We sell site equipment from a catalogue to road-marking contractors and hire firms.
Their crews still measure and chalk guide lines by hand, in traffic. We need a GPS robot that sprays those thin guide marks.

1. We expect to sell 200 a year, at a build cost of no more than EUR 7,000. We are a sheet-metal shop with a small machine shop. Tooling for the whole product may cost EUR 10,000, and two fitters assemble it.
2. It marks at 0.7 m/s, within 20 mm of the plan, on slopes up to 15 %.
3. It carries 5 L of titanium dioxide marking liquid (65 N), whose pigment settles when left. One fill lasts 2 km with a third of the line painted.
4. It works 10 hours on one charge. One person changes the battery without tools.
5. At work it is at most 1,200 mm long, 650 wide and 1,000 high. In the van it is at most 1,000 long. Two people lift it, so it weighs at most 60 kg with the liquid out.
6. Nothing but the wheels comes within 30 mm of a level road. It survives hitting a kerb at marking speed.
7. The rear can be lifted with 400 N. Each tie-down point takes 1,000 N. An open place for the remote control and hand tools takes 100 N.
8. It uses wheels that our dealers stock: 2.50-8 tyres, 330 mm across, with four M8 bolts on a 70 mm circle. It also takes their survey antennas: 152 mm across, 5/8-11 thread, TNC plug.
9. It works in rain and is hosed down. The liquid system is rinsed from a garden tap, and no liquid may run back into the mains.
10. An emergency stop halts driving and spraying. Without power the robot stays put on a slope, yet it can be pushed off the road by hand.
11. A hire yard can reach the electronics without upsetting the antenna calibration.

## Design

I start with the heaviest robot that the brief allows: 60 kg empty plus 6.6 kg of liquid, about 655 N. On a 15 % slope the pull is 0.148 x 655 = 97 N. With 3 % rolling resistance it is 117 N.

**Where the nozzle and the antennas go**

Marks within 20 mm decide the layout. With two driven wheels and a trailing caster, the point midway between the wheels never moves sideways, so the nozzle goes there. A nozzle 300 mm ahead would swing 300 x tan 2° = 10 mm for every 2° of steering correction. A steered front wheel would need its own steering drive, and unless it steered to 90° the robot could not turn on the spot.

One antenna gives no heading at standstill, so I use two, one ahead of the nozzle and one behind. The nozzle's position is then interpolated between them. On a mast near the 1,000 mm limit, each degree of roll would shift an antenna by 950 x sin 1° = 17 mm. Just above the deck, at about 370 mm, the shift is 6.5 mm, and an inertial unit corrects for it.

A longer baseline gives a better heading, but the van allows 1,000 mm. A fixed arm within that length would hold the baseline to 836 mm. I put the rear antenna on a size 15 profile rail in two carriages, locked by a star knob. The baseline can then be set up to 907 mm, and the antenna slides in for transport.

**Fitting drive, battery and tank between the wheels**

Inside the hull I have 360 mm. Each motor with brake and encoder is 124 mm long. Two of them in line with the axle would leave 112 mm before any gearbox, and the battery is 160 wide. So right-angle gearboxes turn the motors forward along the hull's sides. The battery slides in from the rear between the gearboxes, low down, and the tank lies above it.

Each wheel needs 117 x 0.165 / 2 = 9.6 N m on the slope. A 0.32 N m motor through 50:1 gives 16 N m, or about 14 after losses, and twice that at peak. At 3,000 rpm the wheel turns at 60 rpm, which is 1.04 m/s.

The gearbox should not carry the wheel's side load. A stub axle runs in two 6204 bearings with centres 26 mm apart, and the wheel's middle is 39 mm beyond the outer one. With the whole 655 N on one wheel, that bearing sees 655 x 65 / 26 = 1.6 kN, against a static rating of about 6.5 kN. Where the hub's key begins, 655 x 29 = 19 N m gives about 42 MPa in the 18 mm axle of 42CrMo4. On a cross slope, 97 N sideways at the tyre adds 16 N m, which raises these to about 2.3 kN and 78 MPa. A milled aluminium housing aligns bearings and gearbox through one spigot.

The caster is bought. Its plate bolts through the floor into a 3 mm channel that runs from side to side, with a rib 48 high. I estimate 580 N m there at a kerb, and about 200 MPa in the rib. S235 yields at 235, so this needs a test.

**A hull without tooling**

A moulded hull would use up the tooling budget, and an aluminium one costs more to buy and weld. The cost aim settles it: 2 mm mild steel, with 3 mm for the rear panel, laser cut and folded, located by tabs, seal welded and powder coated. Deck, skirts and both fenders are one sheet. Aluminium saves weight in the hatch, the tray and its stand, the cross member and the electronics plate, none of which is welded.

The tank is the exception. It must fill an odd space and leave no corners for pigment, so it is rotomoulded in HDPE with 3 mm walls, which needs only a simple mould. Its floor falls to a gutter that ends in a 20 mm outlet. The cross member, 3 mm thick with 20 mm flanges, reaches forward from the gearboxes to carry it. The full tank weighs 72 N, and sponge pads under the deck press it down with perhaps 130 N more. Its centre lies 30 mm ahead of the rear cradle, and the cradles are 108 apart, so the front one takes 202 x 30 / 108 = 56 N. At 106 mm from the gearboxes that is 5.9 N m, which is under 20 MPa in the two flanges. The gaskets of deck, hatch and console are die-cut sponge, 6 mm thick and squeezed to 4.

**Liquid that settles**

At 2 bar a 0.5 mm nozzle passes at most 20 m/s x 0.196 mm2 = 0.24 L/min. The pump gives 1 L/min. The rest returns through a 2 mm jet at about 4 m/s and stirs the tank. A second jet takes tap water for rinsing, behind two check valves in series. Pump and spray valve hang under the floor on a stainless carrier, and every hose joint is outside the hull, so a leak does not reach the electronics. The outlet's cap opens the gutter to a brush or a hose.

**Wiring and stopping**

A 25.6 V, 30 Ah pack feeds a 30 A fuse, the main switch and a contactor for both motor drivers. One contact of the stop button cuts contactor, pump and valve; the other cuts the drivers' safe-torque-off. The brakes close by spring, and a lever on each side lifts them for pushing. Pump, valve and beacon plug into M12 sockets, the antennas into TNC sockets. The rear antenna's lead hangs free to follow the arm.

**Building and servicing it**

Once the caster and the battery socket are on, the gearmotors go into the hull, then the axles from outside. Cross member, tank and the tested electronics plate follow. The tank is lowered 29 mm forward of its place and slid aft, so that its outlet passes through the rear wall. Deck, liquid system, arm, wheels, mast, hatch and battery come last. The hatch has a notch and a slot, so it lifts past the antenna arm at any setting.

I accept one cost of this packing: to change a motor, deck, tank, electronics plate and cross member must come off, and the antennas are then calibrated again. That is a workshop job.

**Check against the brief**

1. Cost and tooling: not costed. Folded mild steel, a bought caster and a single simple mould serve them. Parts, mould, gasket dies and the two fitters' hours at 200 a year must be priced before release.
2. Speed: met, 1.04 m/s. Slope: met, 9.6 of 14 N m. Accuracy: to be tested.
3. Liquid: 5 L is not shown yet. The tank as drawn holds about 5.2 L, a thin margin, and walls 1 mm thicker would take 0.2 L of it. Measure the first moulding, and enlarge the mould if it holds less than 5. The full signal already comes at about 4.7, so until that sensor sits higher, the crew must fill past it. Stirring: to be tested. Range: met. 5 L lasts at least 21 minutes of spraying, or 890 m of paint and 2.7 km of line.
4. Running time: to be tested. 768 Wh lasts 11 h at the 70 W average that I assume, and long climbs take more. With the pump always on, though, pump, brakes, valve, beacon and electronics take about 57 W, and level driving adds 20 x 0.7 = 14 W before motor losses. So the pump must stir at intervals, or the pack must grow. Battery change: met, two thumb screws and a plug-in socket.
5. Length: met, 1,072 mm with the arm out and the caster swung forward, and 881 packed. Width: met, 586. Height: met, 872. Mass: met by estimate. I budget 45 kg, and a sum of the pieces comes nearer 51. Weigh the first one.
6. Clearance: met, 40 mm at the nozzle's lowest setting. The slots in the spray carrier end there, since 10 mm lower only about 30 would be left before the tyres give. Kerb: to be tested.
7. Tray: met for the remote and hand tools. Windows in both tray and stand would let small tools drop through, so the stand's top closes the tray from below. It has only three 12 mm holes, through which the hatch screws beneath are reached and water drains; what is slim enough for a hole lands on the hatch. The tray's strength is to be tested. Spread along the stand, 100 N gives about 20 MPa. On one spot I count on 84 mm of the top, half its span, less a hole, and get about 88, where a 36 mm strip between windows could reach 175, near yield. Rear handle: to be tested, since I would expect a 2 mm rear panel to have almost no margin at 400 N. If it gave way, the robot would land on someone's feet, so the panel is 3 mm thick, which cuts its bending stress by at least a third. Tie-downs: to be tested by a pull test, since a bare floor would be the weakest spot. Its 2 mm may start to yield at about half of the 1,000 N, which means 470 MPa at the full pull. So a 5 mm plate, 94 x 60, is welded inside the ramp behind each lug. Floor and plate share the bending as the cubes of their thickness, 8 to 125, which leaves 470 x 8 / 133 = 28 MPa in the floor and 28 x 5 / 2 = 70 in the plate. The lug levers on the hull's side and presses its inner end on the ramp with 1,000 x 13 / 42 = 310 N. Even all of that at one end of the plate, 8 mm short of the ramp's bend, gives the bare sheet only 310 x 8 / 40 = 62 MPa.
8. Wheels: met for the sizes given, 2.50-8 tyres of 330 mm and four M8 bolts on 70 mm. The hub's pilot also needs a 40 mm centre bore, which the dealers must confirm. Antennas: met, 152 mm, with 5/8-11 studs and TNC plugs.
9. Rain and washing: to be tested. Backflow: two check valves are fitted; to be tested, also against local water rules. Where these ask for more, a backflow preventer must be added at the tap.
10. Stop: met by the circuit. Holding on a slope: to be tested; each motor brake needs 0.16 N m. Pushing by hand: to be tested; the levers lift the brakes, but the wheels then turn the motors through 50:1.
11. Electronics: met, twelve hatch screws, and the arm stays locked.

The large sheets' cut edges are broken by hand before coating. One smaller point remains. The two level-sensor leads, or two of the serial leads, can be exchanged at the board, which gives wrong readings but no damage. Those plugs must be keyed, which isn't in the model yet.

Rear panel and lugs must pass their tests before the model that follows is released.

design.py (build123d, millimetres) builds the pieces and their assembly, and ends with product, the parts list, where each made piece names the folder of its shop programs. Its other words: bodies: what moves as one, the first standing still; joins: how the copies of a body hold; joints: a tree, each at 0 in the pose drawn; after: joints that move first; holds_by: the pair that keeps a setting, or hand, or load; stops: copies that meet at the end of a range; couples: gears, screws, belts and cables; rolls: how it runs on the floor; cables: drawn only; order: each copy with the way it comes from, and how far; show: about six seconds of the product at work; comes_out: pulls right out; along: threaded on before the wire is fixed; yearly: how many are made in a year; spec: the ratings, loads, sizes and flows of such a product; drives: what moves each axis; tools: tool points with their payload; unit: two parts of one bought reducer or screw. Part 1 of 4:

FILE: design.py
"""Road pre-marking robot: two driven wheels and a caster, two RTK antennas, a 5 L tank and one nozzle.
x forward, y to the left, z up; the origin is on the road under the middle of the axle."""
import math
from functools import cache

from build123d import *


# ---------------------------------------------------------------- sizes
SHEET, BEND_R = 2, 2
PLATE, PLATE_R = 3, 4
FOLD = SHEET + BEND_R
CLEAR = {3: 3.4, 4: 4.5, 5: 5.5, 6: 6.6, 8: 9}
CLINCH_HOLE = {4: 5.4, 5: 6.4}
STANDOFF_D = {3: 4.2, 4: 7.1, 5: 7.1}
PAD_T, PAD_GAP = 6, 4  # sponge gaskets, free and squeezed
SOCKET_D, COAX_D, PANEL_PLAY = 16, 12.7, 0.3  # M12 panel socket with M16x1.5 thread; TNC bulkhead with 1/2-28 thread
TNC_D, PLUG_H, PLUG_REACH = 11.1, 27, 26  # 7/16-28 coupling

# Wheels
TYRE_D, TYRE_W, TRACK = 330, 62, 514
AXLE_Z = TYRE_D / 2
BEAD_D, RIM_D, RIM_W = 203, 226, 52  # 8 inch rim for a 2.50-8 tyre
TREAD_BLOCKS, SPOKES = 44, 5
WHEEL_PCD, WHEEL_PILOT, WHEEL_DISC = 70, 40, 14
WHEEL_CLOCK = -10

# Hull
DECK_Z = 316
HULL_TOP = DECK_Z - SHEET
HULL_Y, KINK_X, TAPER = 182, 185, 6.5
INNER_Y = HULL_Y - SHEET
TAIL_X, REAR_X, SIDE_X, NOSE_X = -92, -49, -52, 572
LIP_Z, FLOOR_Z, NOSE_FLOOR_Z = 270, 110, 190
RAMP_X, RAMP = 290, 45
RAMP_END = RAMP_X + NOSE_FLOOR_Z - FLOOR_Z
HANDLE_D, HANDLE_WALL, HANDLE_R = 16, 1.5, 32
HANDLE_X, HANDLE_Y, HANDLE_Z = -150, 155, 294
HANDLE_END = -85  # its legs stand through the lip, for a weld on each side
HANDLE_PLATE_Y, HANDLE_PLATE_T = 118, 4
AERIAL_X, AERIAL_Z = (364, 392), 268
WALL_TOP = HULL_TOP - PAD_GAP
FRAME_Z = WALL_TOP - SHEET
FRAME_X, FRAME_W, FRAME_WIDE, FRAME_STEP_X = (-34, 552), 14, 24, (146, 506)  # the top frame is wider under the deck's relief slots
TAB, TAB_PLAY = 20, 0.3  # tabs locate floor, frame and rear panel in the sides
FLOOR_TABS, FRAME_TABS, PANEL_TABS = [(130, FLOOR_Z), (400, NOSE_FLOOR_Z), (530, NOSE_FLOOR_Z)], [(60, FRAME_Z), (430, FRAME_Z)], (150, 260)
REAR_COAX, BEACON_INLET = (166, 232), (166, 256)  # y, z
FLOOR_INLETS = [(56, 100), (86, 100)]  # pump and spray valve
DRAINS, DRAIN_D = [(150, 130), (150, -130)], 12
LUG_AT, LUG_W, LUG_Y, LUG_EYE_Y, LUG_T = 70, 30, (122, 180), 171, 5  # up the ramp, and out from the middle
LUG_PLATE_AT, LUG_PLATE_W, LUG_PLATE_Y = 57, 94, (95, 155)  # inside the ramp, behind each lug; it ends 8 short of both bends

# Deck and fenders
DECK_REAR, DECK_FRONT = -94, 576
SKIRT_X, SKIRT_H, SKIRT_GAP = (132, 519), 20, 0.6
SKIRT_SCREW_X, SKIRT_SCREW_Z, SKIRT_HOLE = (200, 354, 500), 302, 6.2
RELIEF_W, RELIEF_DEPTH = 4, 14
FENDER_FOOT, FENDER_Y, FENDER_Z, FENDER_SLOPE = 181, 293, 362, 48
FENDER_X, FENDER_TIP_X, FENDER_DROP = (-84, 120), 93, 38
FENDER_HOLES, FENDER_HOLE_Y, FENDER_HOLE_D = (-52, 50), 259, 7
LOUVRE_X, LOUVRE_PITCH, LOUVRES = -62, 23, 6
TRUSS_X, TRUSS_PITCH, TRUSS_V = 15, 33, (18, 43)
OPENING_X, OPENING_Y, OPENING_R = (186, 436), 101, 6
TONGUE_X, TONGUE_Y, TONGUE_R = 307, 23, 20  # the deck runs on under the antenna rail
KERB_W, KERB_H, HATCH_GASKET_W = 4, PAD_GAP, 8
TAIL_SCREWS = [(-64, 82), (-64, -82)]
EARTH_SCREW = (-17, 84)
TAG_T, TAG_L = 0.8, 16
BEACON_LEAD_HOLE, GROMMET_HOLE, GROMMET_WAY = (-72, 112), 8, 12  # the grommet sits in the hull, and its lip stands through the deck
FRONT_COAX = (484, 52)
CLIP_SCREW = (506, -35)
CLIP_HEADING, CLIP_REACH, CLIP_W, CLIP_BORE, CLIP_T = 125, 9, 10, 3.2, 0.6

# Hatch, console, stand and tray
HATCH_Z = DECK_Z + KERB_H
HATCH_TOP = HATCH_Z + PLATE
HATCH_HALF = [(-6, 100), (22, 148), (300, 148), (462, 132)]
HATCH_SIDE_SCREWS = [(x, s * y) for x, y in ((18, 116), (173, 117), (227, 117), (450, 120)) for s in (1, -1)]
HATCH_MIDDLE_SCREWS = [(150, 19), (150, -19), (289, 0), (453, 0)]
HATCH_SCREWS = HATCH_SIDE_SCREWS + HATCH_MIDDLE_SCREWS
TRIM_OUT, TRIM_IN, TRIM_LIP, TRIM_GRIP = 1.5, 2.5, 1, 0.2
NOTCH_X, NOTCH_Y, LIFT_PLAY = 76, 40, 2.5  # the hatch lifts straight past bridge, tank cap and rail, wherever the arm is set
WASHER_T = 1
CONSOLE_X, CONSOLE_Y, CONSOLE_H = (340, 400), 96, 22
CONSOLE_TOP = HATCH_TOP + CONSOLE_H
KEYS_X, STOP_Y, CHARGE_Y, START_Y, SWITCH_Y = 366, -72, -14, 12, 42
SWITCH_CUT, STOP_TRAVEL = (28, 22), 4
CONSOLE_POSTS = [(KEYS_X, 78), (KEYS_X, -40)]
STAND_X, STAND_Y, STAND_FOOT, STAND_TOP = (12, 334), 84, 106, 411
STAND_SCREWS = [(x, s * 96) for x in (26, 322) for s in (1, -1)]
STAND_WINDOWS, STAND_HOLE = ((42, 160), (196, 304)), 12
TRAY_X, TRAY_Y, TRAY_H = (20, 342), 96, 47
TRAY_SCREWS = [(x, s * 52) for x in (36, 325) for s in (1, -1)]
TRAY_WINDOW_X, TRAY_WINDOW_Y = (48, 313), 72
TRAY_SLOTS, TRAY_NOTCH = ((32, 168), (194, 330)), (46, 20)
REMOTE_AT, REMOTE_TURN, STICK_X, REMOTE_H = (145, 28), 20, 47, 51
REMOTE_HALF = [(0, 32), (20, 32), (40, 38), (59, 34), (74, 14), (78, -18), (81, -50), (77, -72), (63, -82), (49, -72), (40, -52), (27, -39), (0, -36)]
REMOTE_LEVELS = [(0, 13, 0), (6, 9.5, 0), (18, 4, 0), (32, 0, 0), (42, 1, 3), (48, 4, 9), (REMOTE_H, 8, 18)]  # height, inset, how far the grips recede
LANYARD_EYE, LANYARD_HEADING, SPEAKER = (-15, 27, 38), 120, (-62, -30)

# Antenna arm and antennas
RAIL_W, RAIL_Z, RAIL_X, RAIL_PITCH = 15, 323, (-300, 140), 60  # size 15 profile rail
RAIL_TOP = RAIL_Z + RAIL_W
RAIL_HOLES = [RAIL_X[0] + 10 + RAIL_PITCH * k for k in range(8)]
CARRIAGE_X, CARRIAGE_L, CARRIAGE_BODY, CARRIAGE_H = (-51, 42), 61, 40, 24
CARRIAGE_HOLES = [(x, y) for x in (-15, 15) for y in (-19, 19)]
BRIDGE_X, BRIDGE_FOOT_X, BRIDGE_Y, BRIDGE_FOOT = (-90, 68), -10, 38, 64
BRIDGE_TOP = RAIL_Z + CARRIAGE_H + SHEET
BRIDGE_SCREW_X, BRIDGE_SCREW_Y = (-68, -20), 53
KNOB_X, KNOB_STUD, KNOB_TURNS = -6, 25, 19
FLANGE_PITCH, FLANGE_W, FLANGE_END_R, FLANGE_T, FLANGE_BOSS, FLANGE_H = 44, 28, 7, 4, 20, 12
ANTENNA_D, REAR_ANTENNA_X, FRONT_ANTENNA_X, TNC_R = 152, -308, 548, 46
STUD_D, STUD_PITCH, STUD_L = 15.875, 25.4 / 11, 28  # 5/8-11 UNC survey thread
STUD_COLLAR, STUD_COLLAR_H, STUD_NECK, STUD_RELIEF, STUD_TAP = 28, 4, 12.6, 4.15, 12
JAM_FLATS, JAM_H = 23.8, 9.5  # a 5/8-11 jam nut locks each antenna with its socket toward its lead
ANTENNA_SEAT, ANTENNA_TAP, ANTENNA_RIM, DOME_H, TNC_DROP = 18, 18, 28, 18, 5  # heights of the antenna
ARM_PLATE_X, ARM_PLATE_W = (-326, -221), 32
BRACKET_X, BRACKET_Y, BRACKET_FOOT, BRACKET_TOP = (506, 574), 46, 70, 355
BRACKET_SCREWS = [(x, s * 59) for x in (517, 563) for s in (1, -1)]
ARM_IN = CARRIAGE_X[0] - CARRIAGE_L / 2 - ARM_PLATE_X[1]
STOP_WASHER, STOP_WASHER_T = 12, 1.6
ARM_OUT = RAIL_HOLES[-1] - STOP_WASHER / 2 - CARRIAGE_X[1] - CARRIAGE_L / 2

# Mast
MAST_AT, MAST_D, MAST_WALL, MAST_L = (-56, 154), 25, 2, 450
FOOT_X, FOOT_Y, FOOT_H, FOOT_R = (-27, 25), 22, 66, 8
FOOT_TOE, FOOT_TOE_T, FOOT_SEAT, FOOT_BORE = 59, 8, 18, 25.2
FOOT_TOE_SCREWS = [(49, 12), (49, -12)]
FOOT_HEEL_SCREWS = [(-18, 13), (-18, -13)]
FOOT_PIN_Z, FOOT_LEAD_Z, FOOT_WELL, FOOT_TAP, MAST_PIN_HOLE = 44, 10, 16, 12, 5.1
FOOT_GRUB_Z = 57  # a set screw takes up the mast's play
BEACON_SOCKET, BEACON_SEAT = 20, 27
MAST_PINS = (FOOT_PIN_Z - FOOT_SEAT, MAST_L - BEACON_SOCKET / 2)
BEACON_Z = DECK_Z + FOOT_SEAT + MAST_L - BEACON_SOCKET

# Drive: heights along the axle, outward from the hull's side
BLOCK, BLOCK_T, BLOCK_R, BLOCK_NOSE, BLOCK_L = 90, 28, 6, 60, 51
SPIGOT_D, SPIGOT_L = 55, 5
BLOCK_SCREWS = [(x, y) for x in (-32, 32) for y in (-32, 32)]
BLOCK_SINK_D, BLOCK_SINK = 11, 6.5
BEARING_BORE, BEARING_D, BEARING_W = 20, 47, 14  # 6204
BEARING_SEAT = BEARING_D - 0.02  # N7
BEARING_AT, SPACER_L, SPACER_D = 3, 12, 27
SHOULDER = BEARING_AT + 2 * BEARING_W + SPACER_L
GROOVE_D, GROOVE_W = 49.5, 1.85  # DIN 472 circlip 47
SEAL_BORE, SEAL_D, SEAL_W = 28, 40, 7
JOURNAL, AXLE_SEAT, COLLAR_D = 18, 20.01, 26
JOURNAL_D, SEAT_END = JOURNAL - 0.02, SHOULDER - 1.5
AXLE_ENDS, COLLAR_AT, AXLE_TAP = (-56, 68), -4, 20
KEY_W, KEY_L, KEY_SEAT, KEY_RISE = 6, 20, 3.5, 2.8  # DIN 6885
KEY_AT = (-38, 56)
HUB_D, HUB_BACK, HUB_FACE, HUB_END = 88, 56, 66, 70
LOCK_WASHER_T = 2.5
GEARBOX, GEARBOX_L, GEARBOX_FACE, RATIO = 80, 84, 112, 50
MOTOR_AT = -SHEET - GEARBOX_L / 2
MOTOR_Y = HULL_Y + MOTOR_AT
MOTOR, MOTOR_PILOT, MOTOR_PCD = 60, 50, 70  # 60 mm servo flange
MOTOR_L, BRAKE_L, ENCODER_L = 72, 30, 22
MOTOR_SCREWS = [(sx * MOTOR_PCD / 8 ** 0.5, sy * MOTOR_PCD / 8 ** 0.5) for sx in (1, -1) for sy in (1, -1)]
SHELF_SCREW_X, SHELF_SCREW_AT, SHELF_PLAY, SHELF_WASHER_T = (-24, 24), -54, 1.5, 1.6
GEARBOX_SCREWS, GEARBOX_SINK = [(-34, 0), (34, 0)], 3.5  # they hold the gearbox to the wall before the axle goes in
BLOCK_HOLE, BLOCK_HOLE_D, BLOCK_HOLE_L = (-24, 8), 4, 6
RELEASE_AT, RELEASE_D, RELEASE_FLATS, RELEASE_HOLE, RELEASE_END, RELEASE_L = 15, 10, 7, 14, 53, 55  # cam shaft and lever that lift the brake
RELEASE_X = GEARBOX_FACE + MOTOR_L + RELEASE_AT

# Caster
CASTER_X, CASTER_TRAIL, CASTER_D, CASTER_W, CASTER_PLATE_T = 511, 50, 150, 40, 4
CASTER_HOLES = [(x, y) for x in (-40, 40) for y in (-30, 30)]
DOUBLER_X, DOUBLER_RIB, DOUBLER_LIP, DOUBLER_DRAIN = (452, NOSE_X - SHEET), 48, 25, 8  # a notch at each end of the rib's foot lets water run aft
WELD_NUT_HOLE, WELD_NUT_COLLAR, WELD_NUT_H = 10.5, 0.9, 6.5  # DIN 929 M8

# Battery, tank and electronics bay
GASKET_T, GASKET_GAP = 3, 2  # the pack's sponge gasket, free and squeezed
PACK_X, PACK_Y, PACK_H = (-92, 262), 80, 86
PACK_Z = FLOOR_Z + 2 * SHEET
PACK_R, PACK_NOSE, PACK_LEAD, PACK_PLAY, PACK_MOUTH = 6, 8, 30, 0.5, 2  # the nose is tapered 30 degrees over 8
PACK_EAR_Y, PACK_EAR_Z, PACK_FLANGE_T = 98, PACK_Z + PACK_H / 2, 4
PACK_FLANGE_Y, PACK_FLANGE_Z = 90, (108, 210)
PACK_FLANGE_X = REAR_X - GASKET_GAP - PACK_FLANGE_T
PACK_GUIDE_H, PACK_LIP_X, PACK_LIP = 10, (212, 242), 12
SOCKET_X = PACK_X[1] + 1  # the pack seats on its ears, not on the socket
SOCKET_L, SOCKET_Z, SOCKET_SCREW_Y, SOCKET_SINK, POLE_Y, POLE_D = 16, 140, 24, 6, 8, 6
SHELF_Z, SHELF_X, SHELF_Y = AXLE_Z + GEARBOX / 2, (-33, 204), 154
SHELF_TOP = SHELF_Z + PLATE
TANK_X, TANK_Y, TANK_H, TANK_WALL, TANK_R = (REAR_X + PLATE + PAD_GAP, 178), 153, 92, 3, 6
TANK_Z = SHELF_TOP + 7
TANK_TOP = TANK_Z + TANK_H
TANK_FLOOR, TANK_CHAMFER = [(-131, 0), (-68, 0), (30, 3), (131, 9)], 22  # y, z: the floor falls to a gutter
SUMP_Y, SUMP_W, SUMP_L, SUMP_DEPTH = -96, 24, 24, 8  # the rear wall dips at the gutter's end, so that the outlet's bore is level with the floor
TANK_SLIDE = 29  # the tank is lowered this far forward, then slid aft with its outlet through the hull
TANK_SLOPE_X, TANK_SLOPE = 20, 5  # the roof drops toward the rear, under the deck's screws
TANK_GROOVE_Y, TANK_GROOVE = (14, 26), 7
TANK_NECK, NECK_D, NECK_HOLE, NECK_FLANGE, NECK_H, NECK_THREAD = (128, 120), 45, 41, 54, 55, 12  # the filler stands in the open, left of the tray
CAP_D, BOOT_HOLE, BOOT_BORE, BOOT_H = NECK_D + 8, 56, 42.5, 18  # the boot is stretched over the neck
CRADLE_X, CRADLE_T = (38, 146), 12
CRADLE_TABS, CRADLE_TAB, CRADLE_GRIP = (-125, -45, 45, 125), 20, 0.4  # rubber tabs, pressed into slots of the cross member
PAD_X, PAD_W, PAD_Y, TANK_PAD_T = (40, 94), 24, 134, 10  # over the side walls, where the roof is stiff
TANK_PAD_Z = (TANK_TOP + HULL_TOP - TANK_PAD_T) / 2
LEVEL_Z, LEVEL_D, LEVEL_L, LEVEL_NUT = (230, 296), 12, 40, 4  # low and full
LEVEL_X = TANK_X[1] - TANK_GROOVE + 0.5
BULKHEAD_X, BULKHEAD_TOP, BAY_FRONT, BAY_Y, BAY_GAP = TANK_X[1], 308, 448, 146, FRAME_W + 3
BAY_Z = SHELF_TOP + PLATE
BAY_SCREWS = [(194, 76), (194, -76)]
BAY_POSTS, BAY_POST_FLATS, BAY_POST_H = [(426, 64), (426, -64)], 10, SHELF_TOP - NOSE_FLOOR_Z - SHEET
BAY_WAYS, BAY_WAY_D = [(333, 120), (333, -120), (303, 0)], 30
# Bought modules on the electronics plate, with all their screws under the hatch: centre, length, width, height
MODULES = {"left driver": (259, 98, 88, 64, 32), "right driver": (259, -98, 88, 64, 32), "contactor": (243, -43, 44, 42, 44),
           "fuse holder": (247, 50, 64, 30, 24), "busbar": (243, 26, 56, 16, 14), "receiver": (393, 98, 60, 44, 22),
           "modem": (392, -98, 64, 46, 22), "radio": (390, 61, 34, 24, 12), "inertial unit": (332, 63, 30, 30, 20), "chopper": (372, -61, 56, 26, 26)}
EAR, EAR_T = 6, 3
BOARD_AT, BOARD_SIZE, BOARD_T, BOARD_POST = (376, 0), (120, 90), 1.6, 10
BOARD_HOLES = [(x, s * y) for x, y in ((-55, 40), (6, 25), (55, 40)) for s in (1, -1)]
BOARD_PLUGS = {"supply": (-42, 37), "pump": (-28, 37), "valve": (-15, 37), "beacon": (-3, 37), "radio": (16, 37), "receiver": (36, 37),
               "stop": (-42, -37), "contactor": (-27, -37), "start": (-16, -37), "CAN": (-2, -37), "modem": (16, -37), "inertial unit": (36, -37),
               "precharge": (53, -16), "level": (53, 18), "full": (30, 25)}

# Fluid
STEM_X, FILL_Y, VENT_Y = -67, -112, -152
STEM_D, STEM_PITCH, STEM_HOLE = 16.66, 1.337, 17.5  # G3/8
STEM_L, BACK_NUT, TAIL_THREAD, TEE_Z = 20, 5, 9, 257
TAIL_Z = DECK_Z - STEM_L + TAIL_THREAD
PORT_D, PORT_HOLE, PORT_SEAT, PORT_SEAL_L, PORT_RING = 12, 21, 16, 6, (21, 33)  # a port's seal is changed from outside, through the hull's hole
FILL_JET, STIR_JET, JET_D, JET_DIP = (0, 276), (60, 244), 2, 30  # y, z
PORT_X, PORT_BORE = -62, 8
PORT_REACH = TANK_X[0] + PORT_SEAL_L + 4 - PORT_X
OUTLET_D, OUTLET_PITCH, OUTLET_THREAD, OUTLET_BORE = 26.44, 1.814, 10, 20  # G3/4
OUTLET_SEAT, OUTLET_FLANGE, OUTLET_L, OUTLET_HOLE = 24, 30, 20, 32
OUTLET_Z = TANK_Z + TANK_WALL + OUTLET_BORE / 2
OUTLET_TEE_L, OUTLET_BRANCH, OUTLET_ROOT, OUTLET_DIP, OUTLET_NUT = 29, 11, 17, 25, 33
CHECK_D, CHECK_L, CHECK_SEAT, CHECK_GUIDE, CHECK_LIFT = 10, 14, 4, 3, 2  # two check valves in the fill elbow's stem keep the tank's liquid out of the mains
FILL_H, FILL_HEADING = 44, 157
RISER_H, VENT_HEADING, VENT_PLUG = 61, -19, 70
RISER_SCREW = (-12, -166)
NIPPLE_END, COUPLER_AT, COUPLER_L, COUPLER_PADS = 52, 38, 58, (50, 230)
HOSE_D, HOSE_BORE = 17, 13  # 1/2 inch garden hose
HOSE_LOOP = [(-180, -66, 357), (-207, -74, 349), (-226, -102, 343), (-221, -139, 341), (-196, -170, 343), (-152, -189, 346), (-85, -195, 351)]
NOZZLE_END = ((-18, -186, 350), (96, -168, 336))
PUMP_X, PUMP_Z, PUMP_HEAD_Y, PUMP_BASE_X, PUMP_HEAD = -76, 73, (-130, -84), -38, 30
PUMP_OUT_Y, STRAINER_Y, STRAINER_TOP = -107, -168, 150
BYPASS_X, BYPASS_HEADING, RETURN_AT, COCK_Z = -10, 152, (-64, -122), 136
PUMP_SCREWS = [(y, z) for y in (-48, 48) for z in (PUMP_Z - 14, PUMP_Z + 14)]
CARRIER_SCREWS = [(x, y) for x in (-20, 0) for y in (-128, 128)]
VALVE, VALVE_Z, VALVE_LIFT, VALVE_SCREW_Y = 30, 76, 2, (-10, 10)
SUCTION_D, SUCTION_BORE, PRESSURE_D, PRESSURE_BORE, BARB, CLAMP_W = 14, 9, 12, 8, 0.3, 6
BARB_ROOT, BARB_L = 8, 14
NOZZLE_L, PIPE_D, PIPE_PITCH = 21, 13.16, 1.337  # G1/4

X, Y, Z = Vector(1, 0, 0), Vector(0, 1, 0), Vector(0, 0, 1)
CUT = Mode.SUBTRACT
SIDES = (1, -1)


# ---------------------------------------------------------------- features
def tan(angle):
    return math.tan(math.radians(angle))


def sin(angle):
    return math.sin(math.radians(angle))


def cos(angle):
    return math.cos(math.radians(angle))


def heading(angle):
    return Vector(cos(angle), sin(angle), 0)


def hull_y(x):
    """Half the hull's outside width."""
    return HULL_Y - max(x - KINK_X, 0) * tan(TAPER)


def flank(x, z, side):
    """The plane on the outside of the hull's side, looking outward."""
    turn = TAPER if x > KINK_X else 0
    return Plane((x, side * hull_y(x), z), x_dir=heading(-side * turn), z_dir=heading(side * (90 - turn)))


def inside_y(x):
    """Half the width of a sheet that fits between the hull's sides."""
    return hull_y(x) - SHEET / cos(TAPER) - 0.1


def level(z):
    return Plane.XY.offset(z)


def across(x):
    """The plane at x, with y and z as its axes."""
    return Plane.YZ.offset(x)


def along(y):
    """The plane at y, with x and z as its axes; it looks toward -y."""
    return Plane.XZ.offset(-y)


def rect(u0, u1, v0, v1, r=0):
    return [(u0, v0, r), (u1, v0, r), (u1, v1, r), (u0, v1, r)]


def both_sides(half):
    """An outline from its half on the +v side."""
    return [*half, *[(p[0], -p[1], *p[2:]) for p in reversed(half)]]


def outline(plane, corners, grow=0):
    """A sketch through corners (u, v) or (u, v, radius)."""
    with BuildSketch(plane) as sketch:
        Polygon(*[p[:2] for p in corners], align=None)
        for u, v, r in [p for p in corners if len(p) > 2 and p[2]]:
            fillet(sketch.vertices().sort_by_distance((u, v, 0))[0], r)
        if grow:
            offset(amount=grow)
    return sketch.sketch


def pad(plane, corners, thick=SHEET, mode=Mode.ADD, grow=0):
    extrude(outline(plane, corners, grow), amount=thick, dir=plane.z_dir, mode=mode)


def discs(plane, d, spots, thick=SHEET, mode=Mode.ADD):
    with BuildSketch(plane) as sketch:
        with Locations(*spots):
            Circle(d / 2)
    extrude(sketch.sketch, amount=thick, dir=plane.z_dir, mode=mode)


def holes(plane, d, spots, depth=SHEET):
    discs(plane, d, spots, depth, CUT)


def hexagon(plane, flats, thick, mode=Mode.ADD):
    with BuildSketch(plane) as sketch:
        RegularPolygon(flats / 2, 6, major_radius=False)
    extrude(sketch.sketch, amount=thick, dir=plane.z_dir, mode=mode)


def rod(d, start, end, mode=Mode.ADD):
    way = Vector(end) - Vector(start)
    discs(Plane(start, z_dir=way), d, [(0, 0)], way.length, mode)


def turned(profile, plane=Plane.XY, mode=Mode.ADD):
    """Revolves (radius, height) or (radius, height, corner radius) about the plane's normal."""
    section = Plane(plane.origin, x_dir=plane.x_dir, z_dir=-plane.y_dir)
    revolve(outline(section, profile), Axis(plane.origin, plane.z_dir), mode=mode)


def flutes(d, count, ring_d, z0, z1, plane=Plane.XY):
    holes(plane.offset(z0), d, [(ring_d / 2 * cos(360 * k / count), ring_d / 2 * sin(360 * k / count)) for k in range(count)], z1 - z0)


def formed(plane, middle, length, t=SHEET, r=BEND_R):
    """Sheet with parallel bends, from the middle line of its section."""
    with BuildSketch(plane) as section:
        with BuildLine():
            FilletPolyline(*middle, radius=r + t / 2)
        trace(line_width=t)
    extrude(section.sketch, amount=length, dir=plane.z_dir)


def hat(foot, half, high):
    """Middle line of a top-hat section, from its outside sizes."""
    m = SHEET / 2
    return [(-foot, m), (m - half, m), (m - half, high - m), (half - m, high - m), (half - m, m), (foot, m)]


def fold(plane, a, b, angle, t=SHEET, r=BEND_R):
    """Adds a bend to the left of the edge a-b of a sheet on plane, and gives the plane of the flange beyond it."""
    start, end = plane.from_local_coords(a), plane.from_local_coords(b)
    edge = Plane(start, x_dir=end - start, z_dir=plane.z_dir)
    axis = Axis(start + plane.z_dir * (t + r if angle > 0 else -r), edge.x_dir * math.copysign(1, angle))
    section = outline(Plane(start, x_dir=edge.x_dir, z_dir=-edge.y_dir), rect(0, (end - start).length, 0, t))
    revolve(section, axis, abs(angle))
    swing = Axis((0, 0, 0), axis.direction)
    return Plane(axis.position + (start - axis.position).rotate(swing, abs(angle)), x_dir=edge.x_dir, z_dir=plane.z_dir.rotate(swing, abs(angle)))


def pan(plane, x0, x1, y, high, way):
    """A sheet with four walls folded up (way 1) or down (-1); the end walls close the corners."""
    a, b, c, nick, rise = x0 + FOLD, x1 - FOLD, y - FOLD, 2, high - FOLD
    pad(plane, both_sides([(a, c - nick), (a + nick, c - nick), (a + nick, c), (b - nick, c), (b - nick, c - nick), (b, c - nick)]))
    for start, end, ear in (((a + nick, c), (b - nick, c), 3.5), ((b - nick, -c), (a + nick, -c), 3.5), ((b, c - nick), (b, nick - c), 6), ((a, nick - c), (a, c - nick), 6)):
        long = math.dist(start, end)
        pad(fold(plane, start, end, 90 * way), [(0, 0), (long, 0), (long, nick), (long + ear, nick), (long + ear, rise, 1.5), (-ear, rise, 1.5), (-ear, nick), (0, nick)])


def annulus(plane, d, bore):
    with BuildSketch(plane) as sketch:
        Circle(d / 2)
        Circle(bore / 2, mode=CUT)
    return sketch.sketch


def hose(d, bore, points, ways, lead):
    """A hose on a smooth path, with a straight lead at each end."""
    a, b = Vector(points[0]), Vector(points[-1])
    path = Edge.make_spline([Vector(p) for p in points], list(ways), scale=False)
    sweep(annulus(Plane(a, z_dir=ways[0]), d, bore), path)
    for end, way in ((a, -ways[0]), (b, ways[1])):
        extrude(annulus(Plane(end, z_dir=way), d, bore), amount=lead, dir=way)


# ---------------------------------------------------------------- hull
def tabs(spots, sides=SIDES, play=0, mode=Mode.ADD):
    """Tabs of a level sheet at (x, z of its underside) through the hull's sides, or their notches."""
    for s in sides:
        for x, z in spots:
            pad(flank(x, z + SHEET / 2, s).offset(-SHEET - 1), rect(-TAB / 2 - play, TAB / 2 + play, -SHEET / 2, SHEET / 2), SHEET + 1, mode)


def hull_side(left):
    setback = BEND_R * tan(TAPER / 2) + SHEET * tan(TAPER / 2)
    run = lambda x: (x - KINK_X) / cos(TAPER) - setback
    with BuildPart() as side:
        wall, end = along(HULL_Y), KINK_X - setback
        pad(wall, [(TAIL_X, HULL_TOP), (TAIL_X, LIP_Z), (SIDE_X, LIP_Z + TAIL_X - SIDE_X, 6), (SIDE_X, FLOOR_Z, 2), (end, FLOOR_Z), (end, WALL_TOP),
                   (REAR_X + PLATE, WALL_TOP), (REAR_X + PLATE, HULL_TOP)])
        nose = fold(wall, (end, WALL_TOP), (end, FLOOR_Z), TAPER)
        pad(nose, [(WALL_TOP - z, v) for v, z in ((0, WALL_TOP), (0, FLOOR_Z), (run(RAMP_X), FLOOR_Z), (run(RAMP_END), NOSE_FLOOR_Z), (run(NOSE_X), NOSE_FLOOR_Z), (run(NOSE_X), WALL_TOP))])
        tabs(FLOOR_TABS + FRAME_TABS, [1], TAB_PLAY, CUT)
        for z in PANEL_TABS:
            pad(wall, rect(REAR_X, REAR_X + PLATE, z - TAB / 2, z + TAB / 2), mode=CUT, grow=TAB_PLAY / 2)
        holes(wall, SPIGOT_D + 0.5, [(0, AXLE_Z)])
        holes(wall, CLEAR[6], [(x, AXLE_Z + z) for x, z in BLOCK_SCREWS])
        holes(wall, CLEAR[5], [(x, AXLE_Z + z) for x, z in GEARBOX_SCREWS])
        holes(nose, RELEASE_HOLE, [(WALL_TOP - AXLE_Z, run(RELEASE_X))])
        holes(nose, CLINCH_HOLE[5], [(WALL_TOP - SKIRT_SCREW_Z, run(x)) for x in SKIRT_SCREW_X])
        if not left:
            holes(nose, 6.5, [(WALL_TOP - AERIAL_Z, run(x)) for x in AERIAL_X])
            mirror(about=Plane.XZ, mode=Mode.REPLACE)
    return side.part


def make_left_side():
    return hull_side(True)


def make_right_side():
    return hull_side(False)


LUG_PLANE = Plane((RAMP_X + LUG_AT * cos(RAMP), 0, FLOOR_Z + LUG_AT * sin(RAMP)), x_dir=Y, z_dir=(sin(RAMP), 0, -cos(RAMP)))


def make_hull_floor():
    """Floor, ramp and nose panel in one sheet."""
    up, down = FOLD * tan(RAMP / 2), BEND_R * tan(RAMP / 2)
    w0, w1, w2 = inside_y(RAMP_X + 2), inside_y(RAMP_END + 2), inside_y(NOSE_X)
    slope, front = (RAMP_END - RAMP_X) / cos(RAMP) - up - down, NOSE_X - FOLD - RAMP_END - down
    with BuildPart() as floor:
        base = level(FLOOR_Z)
        pad(base, both_sides([(REAR_X + PLATE, INNER_Y - 0.1), (KINK_X - 1, INNER_Y - 0.1), (RAMP_X - up, w0)]))
        ramp = fold(base, (RAMP_X - up, w0), (RAMP_X - up, -w0), RAMP)
        pad(ramp, [(0, 0), (2 * w0, 0), (w0 + w1, slope), (w0 - w1, slope)])
        step = fold(ramp, (w0 - w1, slope), (w0 + w1, slope), -RAMP)
        pad(step, [(0, 0), (2 * w1, 0), (w1 + w2, front), (w1 - w2, front)])
        pad(fold(step, (w1 - w2, front), (w1 + w2, front), 90), rect(0, 2 * w2, 0, FRAME_Z - NOSE_FLOOR_Z - FOLD))
        tabs(FLOOR_TABS)
        holes(base, CLINCH_HOLE[5], CARRIER_SCREWS)
        holes(base, SOCKET_D + PANEL_PLAY, FLOOR_INLETS)
        holes(base, DRAIN_D, DRAINS)
        holes(level(NOSE_FLOOR_Z), CLEAR[8], [(CASTER_X + x, y) for x, y in CASTER_HOLES])
        holes(level(NOSE_FLOOR_Z), CLEAR[5], BAY_POSTS)
    return floor.part


FRAME_EDGE = both_sides([(REAR_X + PLATE, INNER_Y - 0.1, 0), (KINK_X - 1, INNER_Y - 0.1, 0), (NOSE_X, inside_y(NOSE_X), 0)])
FRAME_OPENING = both_sides([(x, round(hull_y(x) - SHEET - w, 1), r) for x, w, r in (
    (FRAME_X[0], FRAME_WIDE, 2), (FRAME_STEP_X[0], FRAME_WIDE, 6), (FRAME_STEP_X[0] + 10, FRAME_W, 6), (KINK_X, FRAME_W, 0),
    (FRAME_STEP_X[1] - 10, FRAME_W, 6), (FRAME_STEP_X[1], FRAME_WIDE, 6), (FRAME_X[1], FRAME_WIDE, 8))])


def make_top_frame():  # sets the hull's width and carries the deck's gasket; z = 0 is the road
    with BuildPart() as frame:
        pad(level(FRAME_Z), FRAME_EDGE)
        tabs(FRAME_TABS)
        pad(level(FRAME_Z), FRAME_OPENING, mode=CUT)
        holes(level(FRAME_Z), STANDOFF_D[5], FRAME_POSTS)
    return frame.part


def make_deck_gasket():  # it also closes the deck's relief slots from below
    with BuildPart() as gasket:
        pad(Plane.XY, FRAME_EDGE, PAD_T)
        pad(Plane.XY, FRAME_OPENING, PAD_T, CUT)
        holes(Plane.XY, STANDOFF_D[5], FRAME_POSTS, PAD_T)
    return gasket.part


def make_lashing_lug():
    """x runs out from the robot's middle."""
    with BuildPart() as lug:
        pad(Plane.XY, rect(*LUG_Y, -LUG_W / 2, LUG_W / 2, 3), LUG_T)
        pad(Plane.XY, rect(LUG_EYE_Y - 4, LUG_EYE_Y + 4, -7, 7, 3), LUG_T, CUT)
    return lug.part


def make_lug_plate():  # stiffens the ramp where the lug levers on it; x runs out from the robot's middle
    with BuildPart() as plate:
        pad(Plane.XY, rect(*LUG_PLATE_Y, -LUG_PLATE_W / 2, LUG_PLATE_W / 2, 5), LUG_T)
    return plate.part


def make_rear_panel():
    """Rear wall with a top flange and a lip: the beam that carries handle, mast and arm."""
    m, mouth, sill, head = PLATE / 2, PACK_Y + PACK_MOUTH, PACK_FLANGE_Z[0] - 2, PACK_Z + PACK_H + PACK_MOUTH
    with BuildPart() as panel:
        formed(along(INNER_Y), [(REAR_X + m, FLOOR_Z), (REAR_X + m, HULL_TOP - m), (TAIL_X + m, HULL_TOP - m), (TAIL_X + m, LIP_Z)], 2 * INNER_Y, PLATE, PLATE_R)
        wall, top = across(REAR_X), level(HULL_TOP - PLATE)
        for z in PANEL_TABS:
            pad(wall, rect(-HULL_Y, HULL_Y, z - TAB / 2, z + TAB / 2), PLATE)
        pad(wall, rect(-PACK_FLANGE_Y - 2, PACK_FLANGE_Y + 2, sill, PACK_Z + 6, 3), PLATE)
        pad(wall, [(-mouth, PACK_Z - SHEET), (mouth, PACK_Z - SHEET), (mouth, head, 8), (-mouth, head, 8)], PLATE, CUT)
        holes(wall, CLINCH_HOLE[5], [(s * PACK_EAR_Y, PACK_EAR_Z) for s in (1, -1)], PLATE)
        holes(wall, COAX_D + PANEL_PLAY, [REAR_COAX], PLATE)
        holes(wall, SOCKET_D + PANEL_PLAY, [BEACON_INLET], PLATE)
        holes(wall, PORT_HOLE, TANK_PORTS, PLATE)
        holes(wall, OUTLET_HOLE, [(SUMP_Y, OUTLET_Z)], PLATE)
        holes(across(TAIL_X), HANDLE_D + 0.2, [(s * HANDLE_Y, HANDLE_Z) for s in (1, -1)], PLATE)
        holes(top, CLINCH_HOLE[5], TAIL_SCREWS + BRIDGE_SCREWS[:2], PLATE)
        holes(top, CLEAR[5], HEEL_SCREWS, PLATE)
        holes(top, STEM_HOLE, STEMS, PLATE)
        holes(top, GROMMET_HOLE, [BEACON_LEAD_HOLE], PLATE)
    return panel.part


def make_handle():
    with BuildPart() as handle:
        with BuildLine() as path:
            FilletPolyline((0, HANDLE_Y), (HANDLE_X - HANDLE_END, HANDLE_Y), (HANDLE_X - HANDLE_END, -HANDLE_Y), (0, -HANDLE_Y), radius=HANDLE_R)
        with BuildSketch(Plane((0, HANDLE_Y, 0), z_dir=-X)):
            Circle(HANDLE_D / 2)
            Circle(HANDLE_D / 2 - HANDLE_WALL, mode=CUT)
        sweep(path=path.wire())
    return handle.part


def make_handle_plate():  # leads the handle's moment into the hull's side; x runs across the robot
    with BuildPart() as plate:
        pad(Plane.XY, rect(HANDLE_PLATE_Y - HANDLE_Y, HULL_Y - HANDLE_Y, -16, 16, 3), HANDLE_PLATE_T)
        holes(Plane.XY, HANDLE_D + 0.2, [(0, 0)], HANDLE_PLATE_T)
    return plate.part


def make_caster_doubler():  # a channel from side to side: its rib and the nose panel take the caster's moment at a kerb
    bend = PLATE + PLATE_R
    x0, x1 = DOUBLER_X[0] + bend - CASTER_X, DOUBLER_X[1] - bend - CASTER_X
    w0, w1, notch, nick = inside_y(DOUBLER_X[0] + bend), inside_y(DOUBLER_X[1]), DOUBLER_DRAIN, 3
    foot, rise = 2 * (w0 - notch), DOUBLER_RIB - bend
    with BuildPart() as doubler:
        pad(Plane.XY, both_sides([(x0, foot / 2), (x0 + nick, foot / 2, 1.5), (x0 + nick, inside_y(CASTER_X + x0 + nick)), (x1, w1)]), PLATE)
        rib = fold(Plane.XY, (x0, -foot / 2), (x0, foot / 2), 90, PLATE, PLATE_R)
        pad(rib, [(0, 0), (foot, 0), (foot, nick, 1.5), (foot + notch, nick), (foot + notch, rise), (-notch, rise), (-notch, nick), (0, nick, 1.5)], PLATE)
        pad(fold(Plane.XY, (x1, w1), (x1, -w1), 90, PLATE, PLATE_R), rect(0, 2 * w1, 0, DOUBLER_LIP - bend), PLATE)
        holes(Plane.XY, WELD_NUT_HOLE, CASTER_HOLES, PLATE)
    return doubler.part


def make_battery_tray():  # its tongue is the sill of the mouth; its guides close in on the pack, and two lips hold the pack's nose down
    x0, x1, end = REAR_X + PLATE, PACK_LIP_X[1], SOCKET_X + SOCKET_L - BEND_R
    y0, y1, tongue = PACK_Y + 2 * PACK_MOUTH - BEND_R, PACK_Y + PACK_PLAY - BEND_R, PACK_Y + PACK_MOUTH - TAB_PLAY
    tab, rise, high = 36, SOCKET_Z - PACK_Z - BEND_R, PACK_H + PACK_PLAY - 2 * BEND_R
    long, ear, low = math.hypot(x1 - x0, y1 - y0), PACK_LIP_X[1] - PACK_LIP_X[0], PACK_GUIDE_H - BEND_R
    with BuildPart() as tray:
        pad(Plane.XY, [(REAR_X, 0), (REAR_X, tongue), (x0, tongue), (x0, y0), (x1, y1), (end - 6, tab), (end, tab), (end, 0)])
        guide = fold(Plane.XY, (x0, y0), (x1, y1), 90)
        pad(guide, [(0, 0), (long, 0), (long, high), (long - ear, high), (long - 2 * ear, low, 8), (0, low, 4)])
        pad(fold(guide, (long - ear, high), (long, high), 90), [(0, 0), (ear, 0), (ear, PACK_LIP, 4), (0, PACK_LIP, 4)])
        mirror(about=Plane.XZ)
        stop = fold(Plane.XY, (end, tab), (end, -tab), 90)
        pad(stop, [(0, 0), (2 * tab, 0), (2 * tab, rise + 18, 5), (0, rise + 18, 5)])
        holes(stop, CLINCH_HOLE[5], [(tab + s * SOCKET_SCREW_Y, rise) for s in (1, -1)])
        pad(stop, rect(tab - 16, tab + 16, rise - 8, rise + 8, 3), mode=CUT)
        pad(Plane.XY, rect(x0 + 40, PACK_X[1] - 50, -50, 50, 15), mode=CUT)
    return tray.part


# ---------------------------------------------------------------- deck and what stands on it
BRIDGE_SCREWS = [(x, s * BRIDGE_SCREW_Y) for x in BRIDGE_SCREW_X for s in (1, -1)]
HEEL_SCREWS = [(MAST_AT[0] + x, MAST_AT[1] + y) for x, y in FOOT_HEEL_SCREWS]
TOE_SCREWS = [(MAST_AT[0] + x, MAST_AT[1] + y) for x, y in FOOT_TOE_SCREWS]
STEMS = [(STEM_X, FILL_Y), (STEM_X, VENT_Y)]
DECK_NUTS = [*BRIDGE_SCREWS[2:], TOE_SCREWS[1], *BRACKET_SCREWS[:2], CLIP_SCREW]
FRAME_POSTS = [TOE_SCREWS[0], RISER_SCREW, *BRACKET_SCREWS[2:]]  # standoffs that stop the gasket's squeeze


def opening(grow=0):
    """Corners of the deck's opening over the electronics, or of a line that runs round it."""
    x0, x1, y, r = OPENING_X[0] - grow, OPENING_X[1] + grow, OPENING_Y + grow, OPENING_R + grow
    return both_sides([(TONGUE_X - grow, TONGUE_Y - grow, TONGUE_R - grow), (x0, TONGUE_Y - grow, r), (x0, y, r), (x1, y, r)])

def make_deck():
    """Deck, both fenders and both skirts in one sheet; z = 0 is its underside."""
    rise, back, front = FENDER_Z - DECK_Z, FENDER_X[0] - DECK_REAR, FENDER_X[1] - DECK_REAR
    inner, outer = BEND_R * tan(FENDER_SLOPE / 2), FOLD * tan(FENDER_SLOPE / 2)
    foot_y, foot_x = FENDER_FOOT - inner, SKIRT_X[0] - RELIEF_W
    web = rise / sin(FENDER_SLOPE) - inner - outer
    top_y = FENDER_FOOT + rise / tan(FENDER_SLOPE) + outer
    top, roof, tip = FENDER_Y - FOLD - top_y, FENDER_X[1] - FENDER_X[0], FENDER_TIP_X - FENDER_X[0]
    edge = lambda x, out: (x, HULL_Y - (x - KINK_X) * tan(TAPER) + (SKIRT_GAP + out) / cos(TAPER))
    a, b = edge(SKIRT_X[0], -BEND_R), edge(SKIRT_X[1], -BEND_R)
    with BuildPart() as deck:
        pad(Plane.XY, [(DECK_REAR, 0), (DECK_REAR, foot_y), (foot_x, foot_y), (foot_x, a[1] - RELIEF_DEPTH, 1.5), (a[0], a[1] - RELIEF_DEPTH, 1.5), a, b,
                       (b[0], b[1] - RELIEF_DEPTH, 1.5), (b[0] + RELIEF_W, b[1] - RELIEF_DEPTH, 1.5), edge(b[0] + RELIEF_W, SHEET), (*edge(DECK_FRONT, SHEET), 2), (DECK_FRONT, 0)])
        # Fender: a trussed web, a roof and a louvred apron
        slope = fold(Plane.XY, (DECK_REAR, foot_y), (foot_x, foot_y), FENDER_SLOPE)
        pad(slope, [(0, 0), (foot_x - DECK_REAR, 0), (front, web), (back, web)])
        u, (v0, v1), p = TRUSS_X - DECK_REAR, TRUSS_V, TRUSS_PITCH
        pad(slope, [(u - 15, v0, 1), (u + 15, v0, 1), (u, v1, 1)], mode=CUT)
        for s in (1, -1):
            pad(slope, [(u + s * p - 15, v1, 1), (u + s * p + 15, v1, 1), (u + s * p, v0, 1)], mode=CUT)
            pad(slope, [(u + s * (2 * p - 15), v0, 1), (u + s * (2 * p + 24), v0, 1), (u + s * (2 * p + 22), v1, 1), (u + s * 2 * p, v1, 1)], mode=CUT)
        cover = fold(slope, (back, web), (front, web), -FENDER_SLOPE)
        pad(cover, [(0, 0), (roof, 0), (tip, top), (0, top)])
        holes(cover, FENDER_HOLE_D, [(x - FENDER_X[0], FENDER_HOLE_Y - top_y) for x in FENDER_HOLES])
        apron = fold(cover, (0, top), (tip, top), -90)
        pad(apron, [(0, 0), (tip, 0), (tip - 10, FENDER_DROP - FOLD, 6), (5, FENDER_DROP - FOLD, 2)])
        for k in range(LOUVRES):
            u = LOUVRE_X - FENDER_X[0] + k * LOUVRE_PITCH
            pad(apron, [(u - 7, 9, 1), (u + 10, 9, 1), (u + 18, 23, 1), (u + 1, 23, 1)], mode=CUT)
        # Skirt, screwed to the hull's side
        long = math.dist(a, b)
        pad(fold(Plane.XY, a, b, -90), [(0, 0), (long, 0), (long, SKIRT_H - FOLD, 3), (0, SKIRT_H - FOLD, 3)])
        for x in SKIRT_SCREW_X:
            holes(flank(x, SKIRT_SCREW_Z - HULL_TOP, 1), SKIRT_HOLE, [(0, 0)], 2 * SHEET)
        mirror(about=Plane.XZ)
        pad(Plane.XY, opening(), mode=CUT)
        holes(Plane.XY, CLINCH_HOLE[5], DECK_NUTS)
        holes(Plane.XY, STANDOFF_D[5], HATCH_SCREWS)
        holes(Plane.XY, CLEAR[5], [*TAIL_SCREWS, *BRIDGE_SCREWS[:2], *HEEL_SCREWS, *FRAME_POSTS, EARTH_SCREW])
        holes(Plane.XY, STEM_HOLE, STEMS)
        holes(Plane.XY, BOOT_HOLE, [TANK_NECK])
        holes(Plane.XY, COAX_D + PANEL_PLAY, [FRONT_COAX])
        holes(Plane.XY, GROMMET_WAY, [BEACON_LEAD_HOLE])
    return deck.part


def make_kerb():  # it keeps water on the deck out of the opening
    with BuildPart() as kerb:
        pad(Plane.XY, opening(KERB_W), KERB_H)
        pad(Plane.XY, opening(), KERB_H, CUT)
    return kerb.part


HATCH_EDGE = both_sides([(x, y, r) for (x, y), r in zip(HATCH_HALF, (12, 12, 200, 8))])
SLOT_X, SLOT_Y, FILLER_R = RAIL_X[1] + ARM_IN + LIFT_PLAY, RAIL_W / 2 + LIFT_PLAY, CAP_D / 2 + LIFT_PLAY
HATCH_NOTCH = both_sides([(HATCH_HALF[0][0] - 10, NOTCH_Y), (NOTCH_X, NOTCH_Y, 3), (NOTCH_X, SLOT_Y, 3), (SLOT_X, SLOT_Y, 3)])
FILLER_BAY = rect(TANK_NECK[0] - FILLER_R, TANK_NECK[0] + FILLER_R, TANK_NECK[1] - FILLER_R, HULL_Y, FILLER_R - 1)
HATCH_GASKET = opening(KERB_W + HATCH_GASKET_W), opening(KERB_W)


def make_hatch():
    with BuildPart() as hatch:
        pad(Plane.XY, HATCH_EDGE, PLATE)
        pad(Plane.XY, FILLER_BAY, PLATE, CUT)
        fillet(hatch.edges().filter_by(Axis.Z).sort_by_distance((TANK_NECK[0], HULL_Y, 0))[:2], 2)
        pad(Plane.XY, HATCH_NOTCH, PLATE, CUT)
        holes(Plane.XY, CLEAR[5], HATCH_SCREWS, PLATE)
        holes(Plane.XY, CLINCH_HOLE[5], STAND_SCREWS, PLATE)
        holes(Plane.XY, CLEAR[4], CONSOLE_POSTS, PLATE)
        for y0, y1 in ((STOP_Y - 18, STOP_Y + 20), (CHARGE_Y - 14, SWITCH_Y + 20)):  # for the console's switches
            pad(Plane.XY, rect(KEYS_X - 20, KEYS_X + 20, y0, y1, 4), PLATE, CUT)
    return hatch.part


def make_hatch_gasket():  # a narrow band round the kerb; kerb and standoffs stop its squeeze at a third
    with BuildPart() as gasket:
        pad(Plane.XY, HATCH_GASKET[0], PAD_T)
        pad(Plane.XY, HATCH_GASKET[1], PAD_T, CUT)
    return gasket.part


def edge_trims():
    """The two lengths of trim between the hatch's notch and its filler bay, the short one first."""
    base, high = level(-TRIM_LIP), PLATE + 2 * TRIM_LIP
    with BuildPart() as trim:
        pad(base, HATCH_EDGE, high, grow=TRIM_OUT)
        fillet(trim.edges().group_by(Axis.Z)[-1], 1.4)
        pad(base, HATCH_EDGE, high, CUT, grow=-TRIM_IN)
        pad(level(TRIM_GRIP), HATCH_EDGE, PLATE - 2 * TRIM_GRIP, CUT)
        pad(base, HATCH_NOTCH, high, CUT)
        pad(base, FILLER_BAY, high, CUT)
    return trim.solids().sort_by(SortBy.VOLUME)


def make_console():
    """z = 0 is the underside of its top."""
    with BuildPart() as console:
        pan(Plane.XY, *CONSOLE_X, CONSOLE_Y, CONSOLE_H - PAD_GAP, -1)  # seam sealer fills the corners, and isn't drawn
        holes(Plane.XY, 22.3, [(KEYS_X, STOP_Y)])  # 22 mm control-gear hole
        holes(Plane.XY, 16.2, [(KEYS_X, CHARGE_Y), (KEYS_X, START_Y)])
        pad(Plane.XY, rect(KEYS_X - SWITCH_CUT[0] / 2, KEYS_X + SWITCH_CUT[0] / 2, SWITCH_Y - SWITCH_CUT[1] / 2, SWITCH_Y + SWITCH_CUT[1] / 2), mode=CUT)
        holes(Plane.XY, STANDOFF_D[4], CONSOLE_POSTS)
    return console.part


CONSOLE_RIM = [rect(CONSOLE_X[0] - out, CONSOLE_X[1] + out, -CONSOLE_Y - out, CONSOLE_Y + out, 3) for out in (1.5, -6)]


def make_console_gasket():
    with BuildPart() as gasket:
        pad(Plane.XY, CONSOLE_RIM[0], PAD_T)
        pad(Plane.XY, CONSOLE_RIM[1], PAD_T, CUT)
    return gasket.part


def make_tray_stand():
    high = STAND_TOP - HATCH_TOP
    with BuildPart() as stand:
        formed(across(STAND_X[0]), hat(STAND_FOOT, STAND_Y, high), STAND_X[1] - STAND_X[0])
        pad(Plane.XY, FILLER_BAY, mode=CUT)
        fillet([e for e in stand.edges().filter_by(Axis.Z) if abs(e.center().Y) > STAND_FOOT - 1], 6)
        for x0, x1 in STAND_WINDOWS:
            pad(along(STAND_Y), rect(x0, x1, 14, high - 14, 8), 2 * STAND_Y, CUT)
        holes(level(high - SHEET), STAND_HOLE, HATCH_MIDDLE_SCREWS[:3])  # the hatch's screws pass through them, and water drains
        holes(Plane.XY, CLEAR[5], STAND_SCREWS)
        holes(level(high - SHEET), CLINCH_HOLE[5], TRAY_SCREWS)
    return stand.part


def make_tray():
    with BuildPart() as tray:
        pan(Plane.XY, *TRAY_X, TRAY_Y, TRAY_H, 1)
        pad(Plane.XY, rect(*TRAY_WINDOW_X, -TRAY_WINDOW_Y, TRAY_WINDOW_Y, 6), mode=CUT)
        for x0, x1 in TRAY_SLOTS:
            pad(along(TRAY_Y), rect(x0, x1, 11, TRAY_H - 11, 4), 2 * TRAY_Y, CUT)
        w, deep = TRAY_NOTCH[0] / 2, TRAY_H - TRAY_NOTCH[1]
        pad(across(TRAY_X[0]), [(-w - 5, TRAY_H + 1), (-w, deep, 6), (w, deep, 6), (w + 5, TRAY_H + 1)], mode=CUT)
        holes(Plane.XY, CLEAR[5], TRAY_SCREWS)
    return tray.part


def make_arm_bridge():
    high = BRIDGE_TOP - DECK_Z
    with BuildPart() as bridge:
        formed(across(BRIDGE_X[0]), hat(BRIDGE_FOOT, BRIDGE_Y, high), BRIDGE_X[1] - BRIDGE_X[0])
        pad(along(BRIDGE_FOOT), [(BRIDGE_FOOT_X, -1), (BRIDGE_FOOT_X, 9, 2), (BRIDGE_X[1] + 1, 17), (BRIDGE_X[1] + 1, -1)], 2 * BRIDGE_FOOT, CUT)
        fillet([e for e in bridge.edges().filter_by(Axis.Z) if abs(e.center().Y) > BRIDGE_FOOT - 1], 4)
        top = level(high - SHEET)
        holes(Plane.XY, CLEAR[5], BRIDGE_SCREWS)
        holes(top, CLEAR[5], [(at + x, y) for at in CARRIAGE_X for x, y in CARRIAGE_HOLES])
        holes(top, CLINCH_HOLE[5], [(KNOB_X, s * FLANGE_PITCH / 2) for s in (1, -1)])
        holes(top, 10, [(KNOB_X, 0)])
    return bridge.part


def make_knob_flange():
    with BuildPart() as flange:
        with BuildSketch():
            Circle(FLANGE_W / 2)
            with Locations((0, FLANGE_PITCH / 2), (0, -FLANGE_PITCH / 2)):
                Circle(FLANGE_END_R)
            lean = math.degrees(math.asin((FLANGE_W / 2 - FLANGE_END_R) / (FLANGE_PITCH / 2)))
            right = [(FLANGE_W / 2 * cos(lean), FLANGE_W / 2 * sin(lean)), (FLANGE_END_R * cos(lean), FLANGE_PITCH / 2 + FLANGE_END_R * sin(lean))]
            Polygon(*both_sides([*right, *[(-x, y) for x, y in reversed(right)]]), align=None)
        extrude(amount=FLANGE_T)
        discs(Plane.XY, FLANGE_BOSS, [(0, 0)], FLANGE_H)
        holes(Plane.XY, 8, [(0, 0)], FLANGE_H)
        holes(Plane.XY, CLEAR[5], [(0, s * FLANGE_PITCH / 2) for s in (1, -1)], FLANGE_T)
    return flange.part


def make_antenna_bracket():
    high = BRACKET_TOP - DECK_Z
    with BuildPart() as bracket:
        formed(across(BRACKET_X[0]), hat(BRACKET_FOOT, BRACKET_Y, high), BRACKET_X[1] - BRACKET_X[0])
        fillet([e for e in bracket.edges().filter_by(Axis.Z) if abs(e.center().Y) > BRACKET_FOOT - 1], 4)
        holes(Plane.XY, CLEAR[5], BRACKET_SCREWS)
        holes(level(high - SHEET), CLEAR[6], [(FRONT_ANTENNA_X, 0)])
    return bracket.part


def make_antenna_plate():
    with BuildPart() as plate:
        pad(Plane.XY, both_sides([(ARM_PLATE_X[0], ARM_PLATE_W / 2, 12), (RAIL_HOLES[0], ARM_PLATE_W / 2, 20), (ARM_PLATE_X[1], RAIL_W / 2, 1)]), PLATE)
        holes(Plane.XY, CLEAR[6], [(REAR_ANTENNA_X, 0)], PLATE)
        holes(Plane.XY, CLEAR[4], [(x, 0) for x in RAIL_HOLES[:2]], PLATE)
    return plate.part


def make_antenna_stud():
    r, neck, top = STUD_COLLAR / 2, STUD_COLLAR_H + STUD_RELIEF, STUD_COLLAR_H + STUD_L
    with BuildPart() as stud:
        turned([(0, 0), (r - 0.5, 0), (r, 0.5), (r, STUD_COLLAR_H - 0.5), (r - 0.5, STUD_COLLAR_H), (STUD_NECK / 2, STUD_COLLAR_H), (STUD_NECK / 2, neck),
                (STUD_D / 2, neck), (STUD_D / 2, top - 1.5), (STUD_D / 2 - 1.5, top), (0, top)])
        holes(Plane.XY, 6, [(0, 0)], STUD_TAP)
        holes(Plane.XY, 5, [(0, 0)], STUD_TAP + 3)
    return stud.part


def make_mast_foot():
    with BuildPart() as foot:
        pad(Plane.XY, rect(FOOT_X[0], FOOT_TOE, -FOOT_Y, FOOT_Y, FOOT_R), FOOT_TOE_T)
        pad(Plane.XY, rect(*FOOT_X, -FOOT_Y, FOOT_Y, FOOT_R), FOOT_H)
        r = FOOT_BORE / 2
        turned([(0, FOOT_LEAD_Z - 5), (FOOT_WELL / 2, FOOT_LEAD_Z - 5), (FOOT_WELL / 2, FOOT_SEAT), (r, FOOT_SEAT), (r, FOOT_H - 0.8), (r + 0.8, FOOT_H), (0, FOOT_H)], mode=CUT)
        holes(Plane.XY, CLEAR[5], FOOT_TOE_SCREWS, FOOT_TOE_T)
        holes(Plane.XY, 5, FOOT_HEEL_SCREWS, FOOT_TAP)
        holes(Plane.XY, 4.2, FOOT_HEEL_SCREWS, FOOT_TAP + 3)
        turned([(0, 0), (4, 0), (3, 1), (3, -FOOT_X[0]), (0, -FOOT_X[0])], Plane((FOOT_X[0], 0, FOOT_LEAD_Z), x_dir=Y, z_dir=X), CUT)  # the beacon's lead
        rod(CLEAR[5], (0, -FOOT_Y, FOOT_PIN_Z), (0, 0, FOOT_PIN_Z), CUT)
        rod(5, (0, 0, FOOT_PIN_Z), (0, FOOT_Y, FOOT_PIN_Z), CUT)
        rod(6, (0, 0, FOOT_GRUB_Z), (0, FOOT_Y, FOOT_GRUB_Z), CUT)
    return foot.part


def make_mast():
    with BuildPart() as mast:
        discs(Plane.XY, MAST_D, [(0, 0)], MAST_L)
        holes(Plane.XY, MAST_D - 2 * MAST_WALL, [(0, 0)], MAST_L)
        holes(along(MAST_D / 2), MAST_PIN_HOLE, [(0, z) for z in MAST_PINS], MAST_D)
    return mast.part


def make_riser_foot():
    x, y = RISER_SCREW[0] - STEM_X, RISER_SCREW[1] - VENT_Y
    with BuildPart() as foot:
        pad(Plane.XY, [(-17, 15, 4), (22, 15, 8), (x + 10, y + 10, 8), (x + 10, y - 10, 8), (-17, y - 10, 4)], PLATE)
        holes(Plane.XY, STEM_HOLE, [(0, 0)], PLATE)
        holes(Plane.XY, CLEAR[5], [(x, y)], PLATE)
    return foot.part
